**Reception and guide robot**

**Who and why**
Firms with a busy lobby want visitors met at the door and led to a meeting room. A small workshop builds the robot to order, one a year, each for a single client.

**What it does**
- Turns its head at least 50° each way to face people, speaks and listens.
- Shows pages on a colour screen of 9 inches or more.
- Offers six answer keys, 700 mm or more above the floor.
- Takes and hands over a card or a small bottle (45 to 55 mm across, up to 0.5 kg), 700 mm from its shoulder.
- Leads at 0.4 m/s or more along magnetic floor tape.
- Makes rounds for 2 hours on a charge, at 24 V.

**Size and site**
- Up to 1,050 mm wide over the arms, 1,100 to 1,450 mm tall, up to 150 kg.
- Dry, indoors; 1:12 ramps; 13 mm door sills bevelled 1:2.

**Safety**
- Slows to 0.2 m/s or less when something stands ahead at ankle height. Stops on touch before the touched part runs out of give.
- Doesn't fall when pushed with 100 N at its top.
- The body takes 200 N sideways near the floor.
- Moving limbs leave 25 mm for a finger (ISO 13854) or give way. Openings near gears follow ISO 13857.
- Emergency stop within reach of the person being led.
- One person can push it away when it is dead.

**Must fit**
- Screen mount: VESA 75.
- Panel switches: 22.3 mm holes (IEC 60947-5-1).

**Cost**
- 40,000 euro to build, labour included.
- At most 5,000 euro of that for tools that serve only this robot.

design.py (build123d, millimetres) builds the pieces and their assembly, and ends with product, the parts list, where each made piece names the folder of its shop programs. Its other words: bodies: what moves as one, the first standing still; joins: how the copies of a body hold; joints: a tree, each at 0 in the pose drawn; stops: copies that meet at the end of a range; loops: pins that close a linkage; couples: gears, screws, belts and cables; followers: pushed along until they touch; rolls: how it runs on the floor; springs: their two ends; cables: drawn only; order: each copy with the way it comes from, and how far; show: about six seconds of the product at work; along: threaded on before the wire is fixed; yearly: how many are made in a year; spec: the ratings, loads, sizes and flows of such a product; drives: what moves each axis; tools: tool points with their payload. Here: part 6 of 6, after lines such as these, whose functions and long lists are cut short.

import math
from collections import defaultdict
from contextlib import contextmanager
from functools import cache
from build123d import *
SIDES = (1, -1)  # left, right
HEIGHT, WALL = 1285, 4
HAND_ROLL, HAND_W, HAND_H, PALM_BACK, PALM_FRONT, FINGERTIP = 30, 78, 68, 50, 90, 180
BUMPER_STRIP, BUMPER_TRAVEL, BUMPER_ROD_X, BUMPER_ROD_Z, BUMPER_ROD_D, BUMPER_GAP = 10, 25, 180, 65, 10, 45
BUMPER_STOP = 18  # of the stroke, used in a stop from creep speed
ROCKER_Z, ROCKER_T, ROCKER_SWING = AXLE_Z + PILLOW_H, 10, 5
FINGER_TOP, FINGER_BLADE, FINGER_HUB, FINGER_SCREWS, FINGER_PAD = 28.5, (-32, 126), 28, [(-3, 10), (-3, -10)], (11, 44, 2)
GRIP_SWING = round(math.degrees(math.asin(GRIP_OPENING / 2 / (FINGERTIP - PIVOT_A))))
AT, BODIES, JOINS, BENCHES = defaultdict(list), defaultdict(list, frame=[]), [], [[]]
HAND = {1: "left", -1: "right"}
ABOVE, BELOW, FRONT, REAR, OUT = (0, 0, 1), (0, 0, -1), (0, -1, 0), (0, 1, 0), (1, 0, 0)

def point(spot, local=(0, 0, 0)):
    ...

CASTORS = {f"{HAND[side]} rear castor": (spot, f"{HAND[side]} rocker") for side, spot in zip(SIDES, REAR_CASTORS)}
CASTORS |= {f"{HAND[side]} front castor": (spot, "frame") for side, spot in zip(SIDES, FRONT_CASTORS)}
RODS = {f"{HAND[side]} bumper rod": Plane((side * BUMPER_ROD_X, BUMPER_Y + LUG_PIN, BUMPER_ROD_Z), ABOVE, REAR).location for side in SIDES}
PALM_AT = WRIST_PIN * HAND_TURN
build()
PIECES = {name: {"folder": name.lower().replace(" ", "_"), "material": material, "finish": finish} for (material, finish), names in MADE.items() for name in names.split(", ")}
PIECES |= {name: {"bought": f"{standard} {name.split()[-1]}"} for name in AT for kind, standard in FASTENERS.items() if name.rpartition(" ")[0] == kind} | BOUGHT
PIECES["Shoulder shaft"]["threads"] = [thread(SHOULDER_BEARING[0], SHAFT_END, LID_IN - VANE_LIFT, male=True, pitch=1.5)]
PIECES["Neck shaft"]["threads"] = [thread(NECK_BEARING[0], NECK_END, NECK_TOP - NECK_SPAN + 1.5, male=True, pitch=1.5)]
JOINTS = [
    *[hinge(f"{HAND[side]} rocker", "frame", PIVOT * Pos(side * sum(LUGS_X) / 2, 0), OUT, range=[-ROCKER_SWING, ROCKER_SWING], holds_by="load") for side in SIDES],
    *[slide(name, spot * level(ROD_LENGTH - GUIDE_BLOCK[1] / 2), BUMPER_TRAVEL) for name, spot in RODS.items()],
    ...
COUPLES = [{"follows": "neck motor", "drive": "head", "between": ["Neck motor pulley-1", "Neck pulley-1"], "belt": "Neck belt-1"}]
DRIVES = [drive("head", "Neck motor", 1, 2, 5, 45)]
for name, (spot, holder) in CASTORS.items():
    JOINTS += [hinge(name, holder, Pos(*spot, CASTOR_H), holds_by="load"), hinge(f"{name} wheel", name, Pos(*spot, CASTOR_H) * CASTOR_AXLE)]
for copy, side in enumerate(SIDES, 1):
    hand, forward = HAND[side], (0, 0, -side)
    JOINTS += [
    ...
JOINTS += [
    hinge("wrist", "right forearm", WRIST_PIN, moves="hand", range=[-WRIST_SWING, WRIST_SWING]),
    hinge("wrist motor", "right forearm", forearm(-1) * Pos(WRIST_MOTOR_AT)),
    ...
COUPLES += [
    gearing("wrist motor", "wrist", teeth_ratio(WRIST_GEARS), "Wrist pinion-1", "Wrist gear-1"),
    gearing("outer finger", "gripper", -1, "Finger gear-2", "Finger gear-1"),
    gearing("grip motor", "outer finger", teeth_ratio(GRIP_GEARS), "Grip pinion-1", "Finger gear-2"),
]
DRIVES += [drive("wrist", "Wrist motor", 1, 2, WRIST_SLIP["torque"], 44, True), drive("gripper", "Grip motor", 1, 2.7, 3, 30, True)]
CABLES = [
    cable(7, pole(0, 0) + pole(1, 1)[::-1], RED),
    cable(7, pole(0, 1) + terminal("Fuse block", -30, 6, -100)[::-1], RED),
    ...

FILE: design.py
product = {
    "name": "01 reception and guide robot",
    "yearly": 1,
    "pieces": PIECES,
    "bodies": dict(BODIES),
    "joins": JOINS,
    "joints": JOINTS,
    "couples": COUPLES,
    "drives": DRIVES,
    "tools": [{"on": "Palm-1", "at": point(PALM_AT, (FINGERTIP - FINGER_PAD[0], 0, 0)), "payload_kg": 0.5}],
    "stops": [
        *[{"joint": name, "at": at, "between": [f"{piece}-{k}", f"Guide block-{k}"]} for k, name in enumerate(RODS, 1) for at, piece in ((0, "Bumper flag"), (BUMPER_TRAVEL, "Bumper rod"))],
        *[{"joint": f"{HAND[side]} rocker", "at": end * ROCKER_SWING, "between": [f"Rocker-{k}", f"Rocker buffer-{2 * k - (end > 0)}"]} for k, side in enumerate(SIDES, 1) for end in SIDES],
    ],
    "loops": [{"between": ["bumper", "left bumper rod"], "at": point(AT["Bumper lug"][0]), "axis": list(ABOVE), "type": "slot", "along": list(OUT)}],
    "followers": [{"joint": f"{HAND[side]} plunger", "between": [f"Switch plunger-{k}", f"Bumper flag-{k}"], "toward": 1} for k, side in enumerate(SIDES, 1)],
    "springs": [{"copy": f"Bumper spring-{k}", "from": [name, point(spot)], "to": ["frame", point(spot, (0, 0, BUMPER_GAP))]} for k, (name, spot) in enumerate(zip(RODS, AT["Bumper spring"]), 1)],
    "rolls": {"along": list(FRONT), "wheels": [["left wheel", "Wheel-1"], ["right wheel", "Wheel-2"], *[[f"{name} wheel", f"Castor wheel-{k}"] for k, name in enumerate(CASTORS, 1)]]},
    "cables": CABLES,
    "order": BENCHES[0],
    "show": [
        {"light": True, "move": {"head": 35}, "seconds": 0.8},
        {"move": {"left shoulder": 45, "left elbow": -20}, "seconds": 1.5},
        {"move": {"head": -35, "left shoulder": 0, "left elbow": 0, "right shoulder": 60, "right elbow": -50, "wrist": 25, "gripper": GRIP_SWING}, "seconds": 2},
        {"move": {"gripper": 0}, "seconds": 1},
        {"move": {"head": 0, "right shoulder": 0, "right elbow": 0, "wrist": 0, "roll": 500}, "seconds": 2},
        {"move": {"roll": 500 + BUMPER_STOP, **dict.fromkeys(RODS, BUMPER_STOP)}, "seconds": 0.2},
        {"move": {"roll": 470, **dict.fromkeys(RODS, 0)}, "seconds": 0.4},
    ],
    "spec": {
        "grams": 120000,
        "size": [None, None, HEIGHT],
        "mates": [["Monitor cradle-1", "VESA 75"]],
        "volts": 24,
        "watts": 350,  # with all drives at work; about 150 on its round
        "run_hours": 2,
    },
}
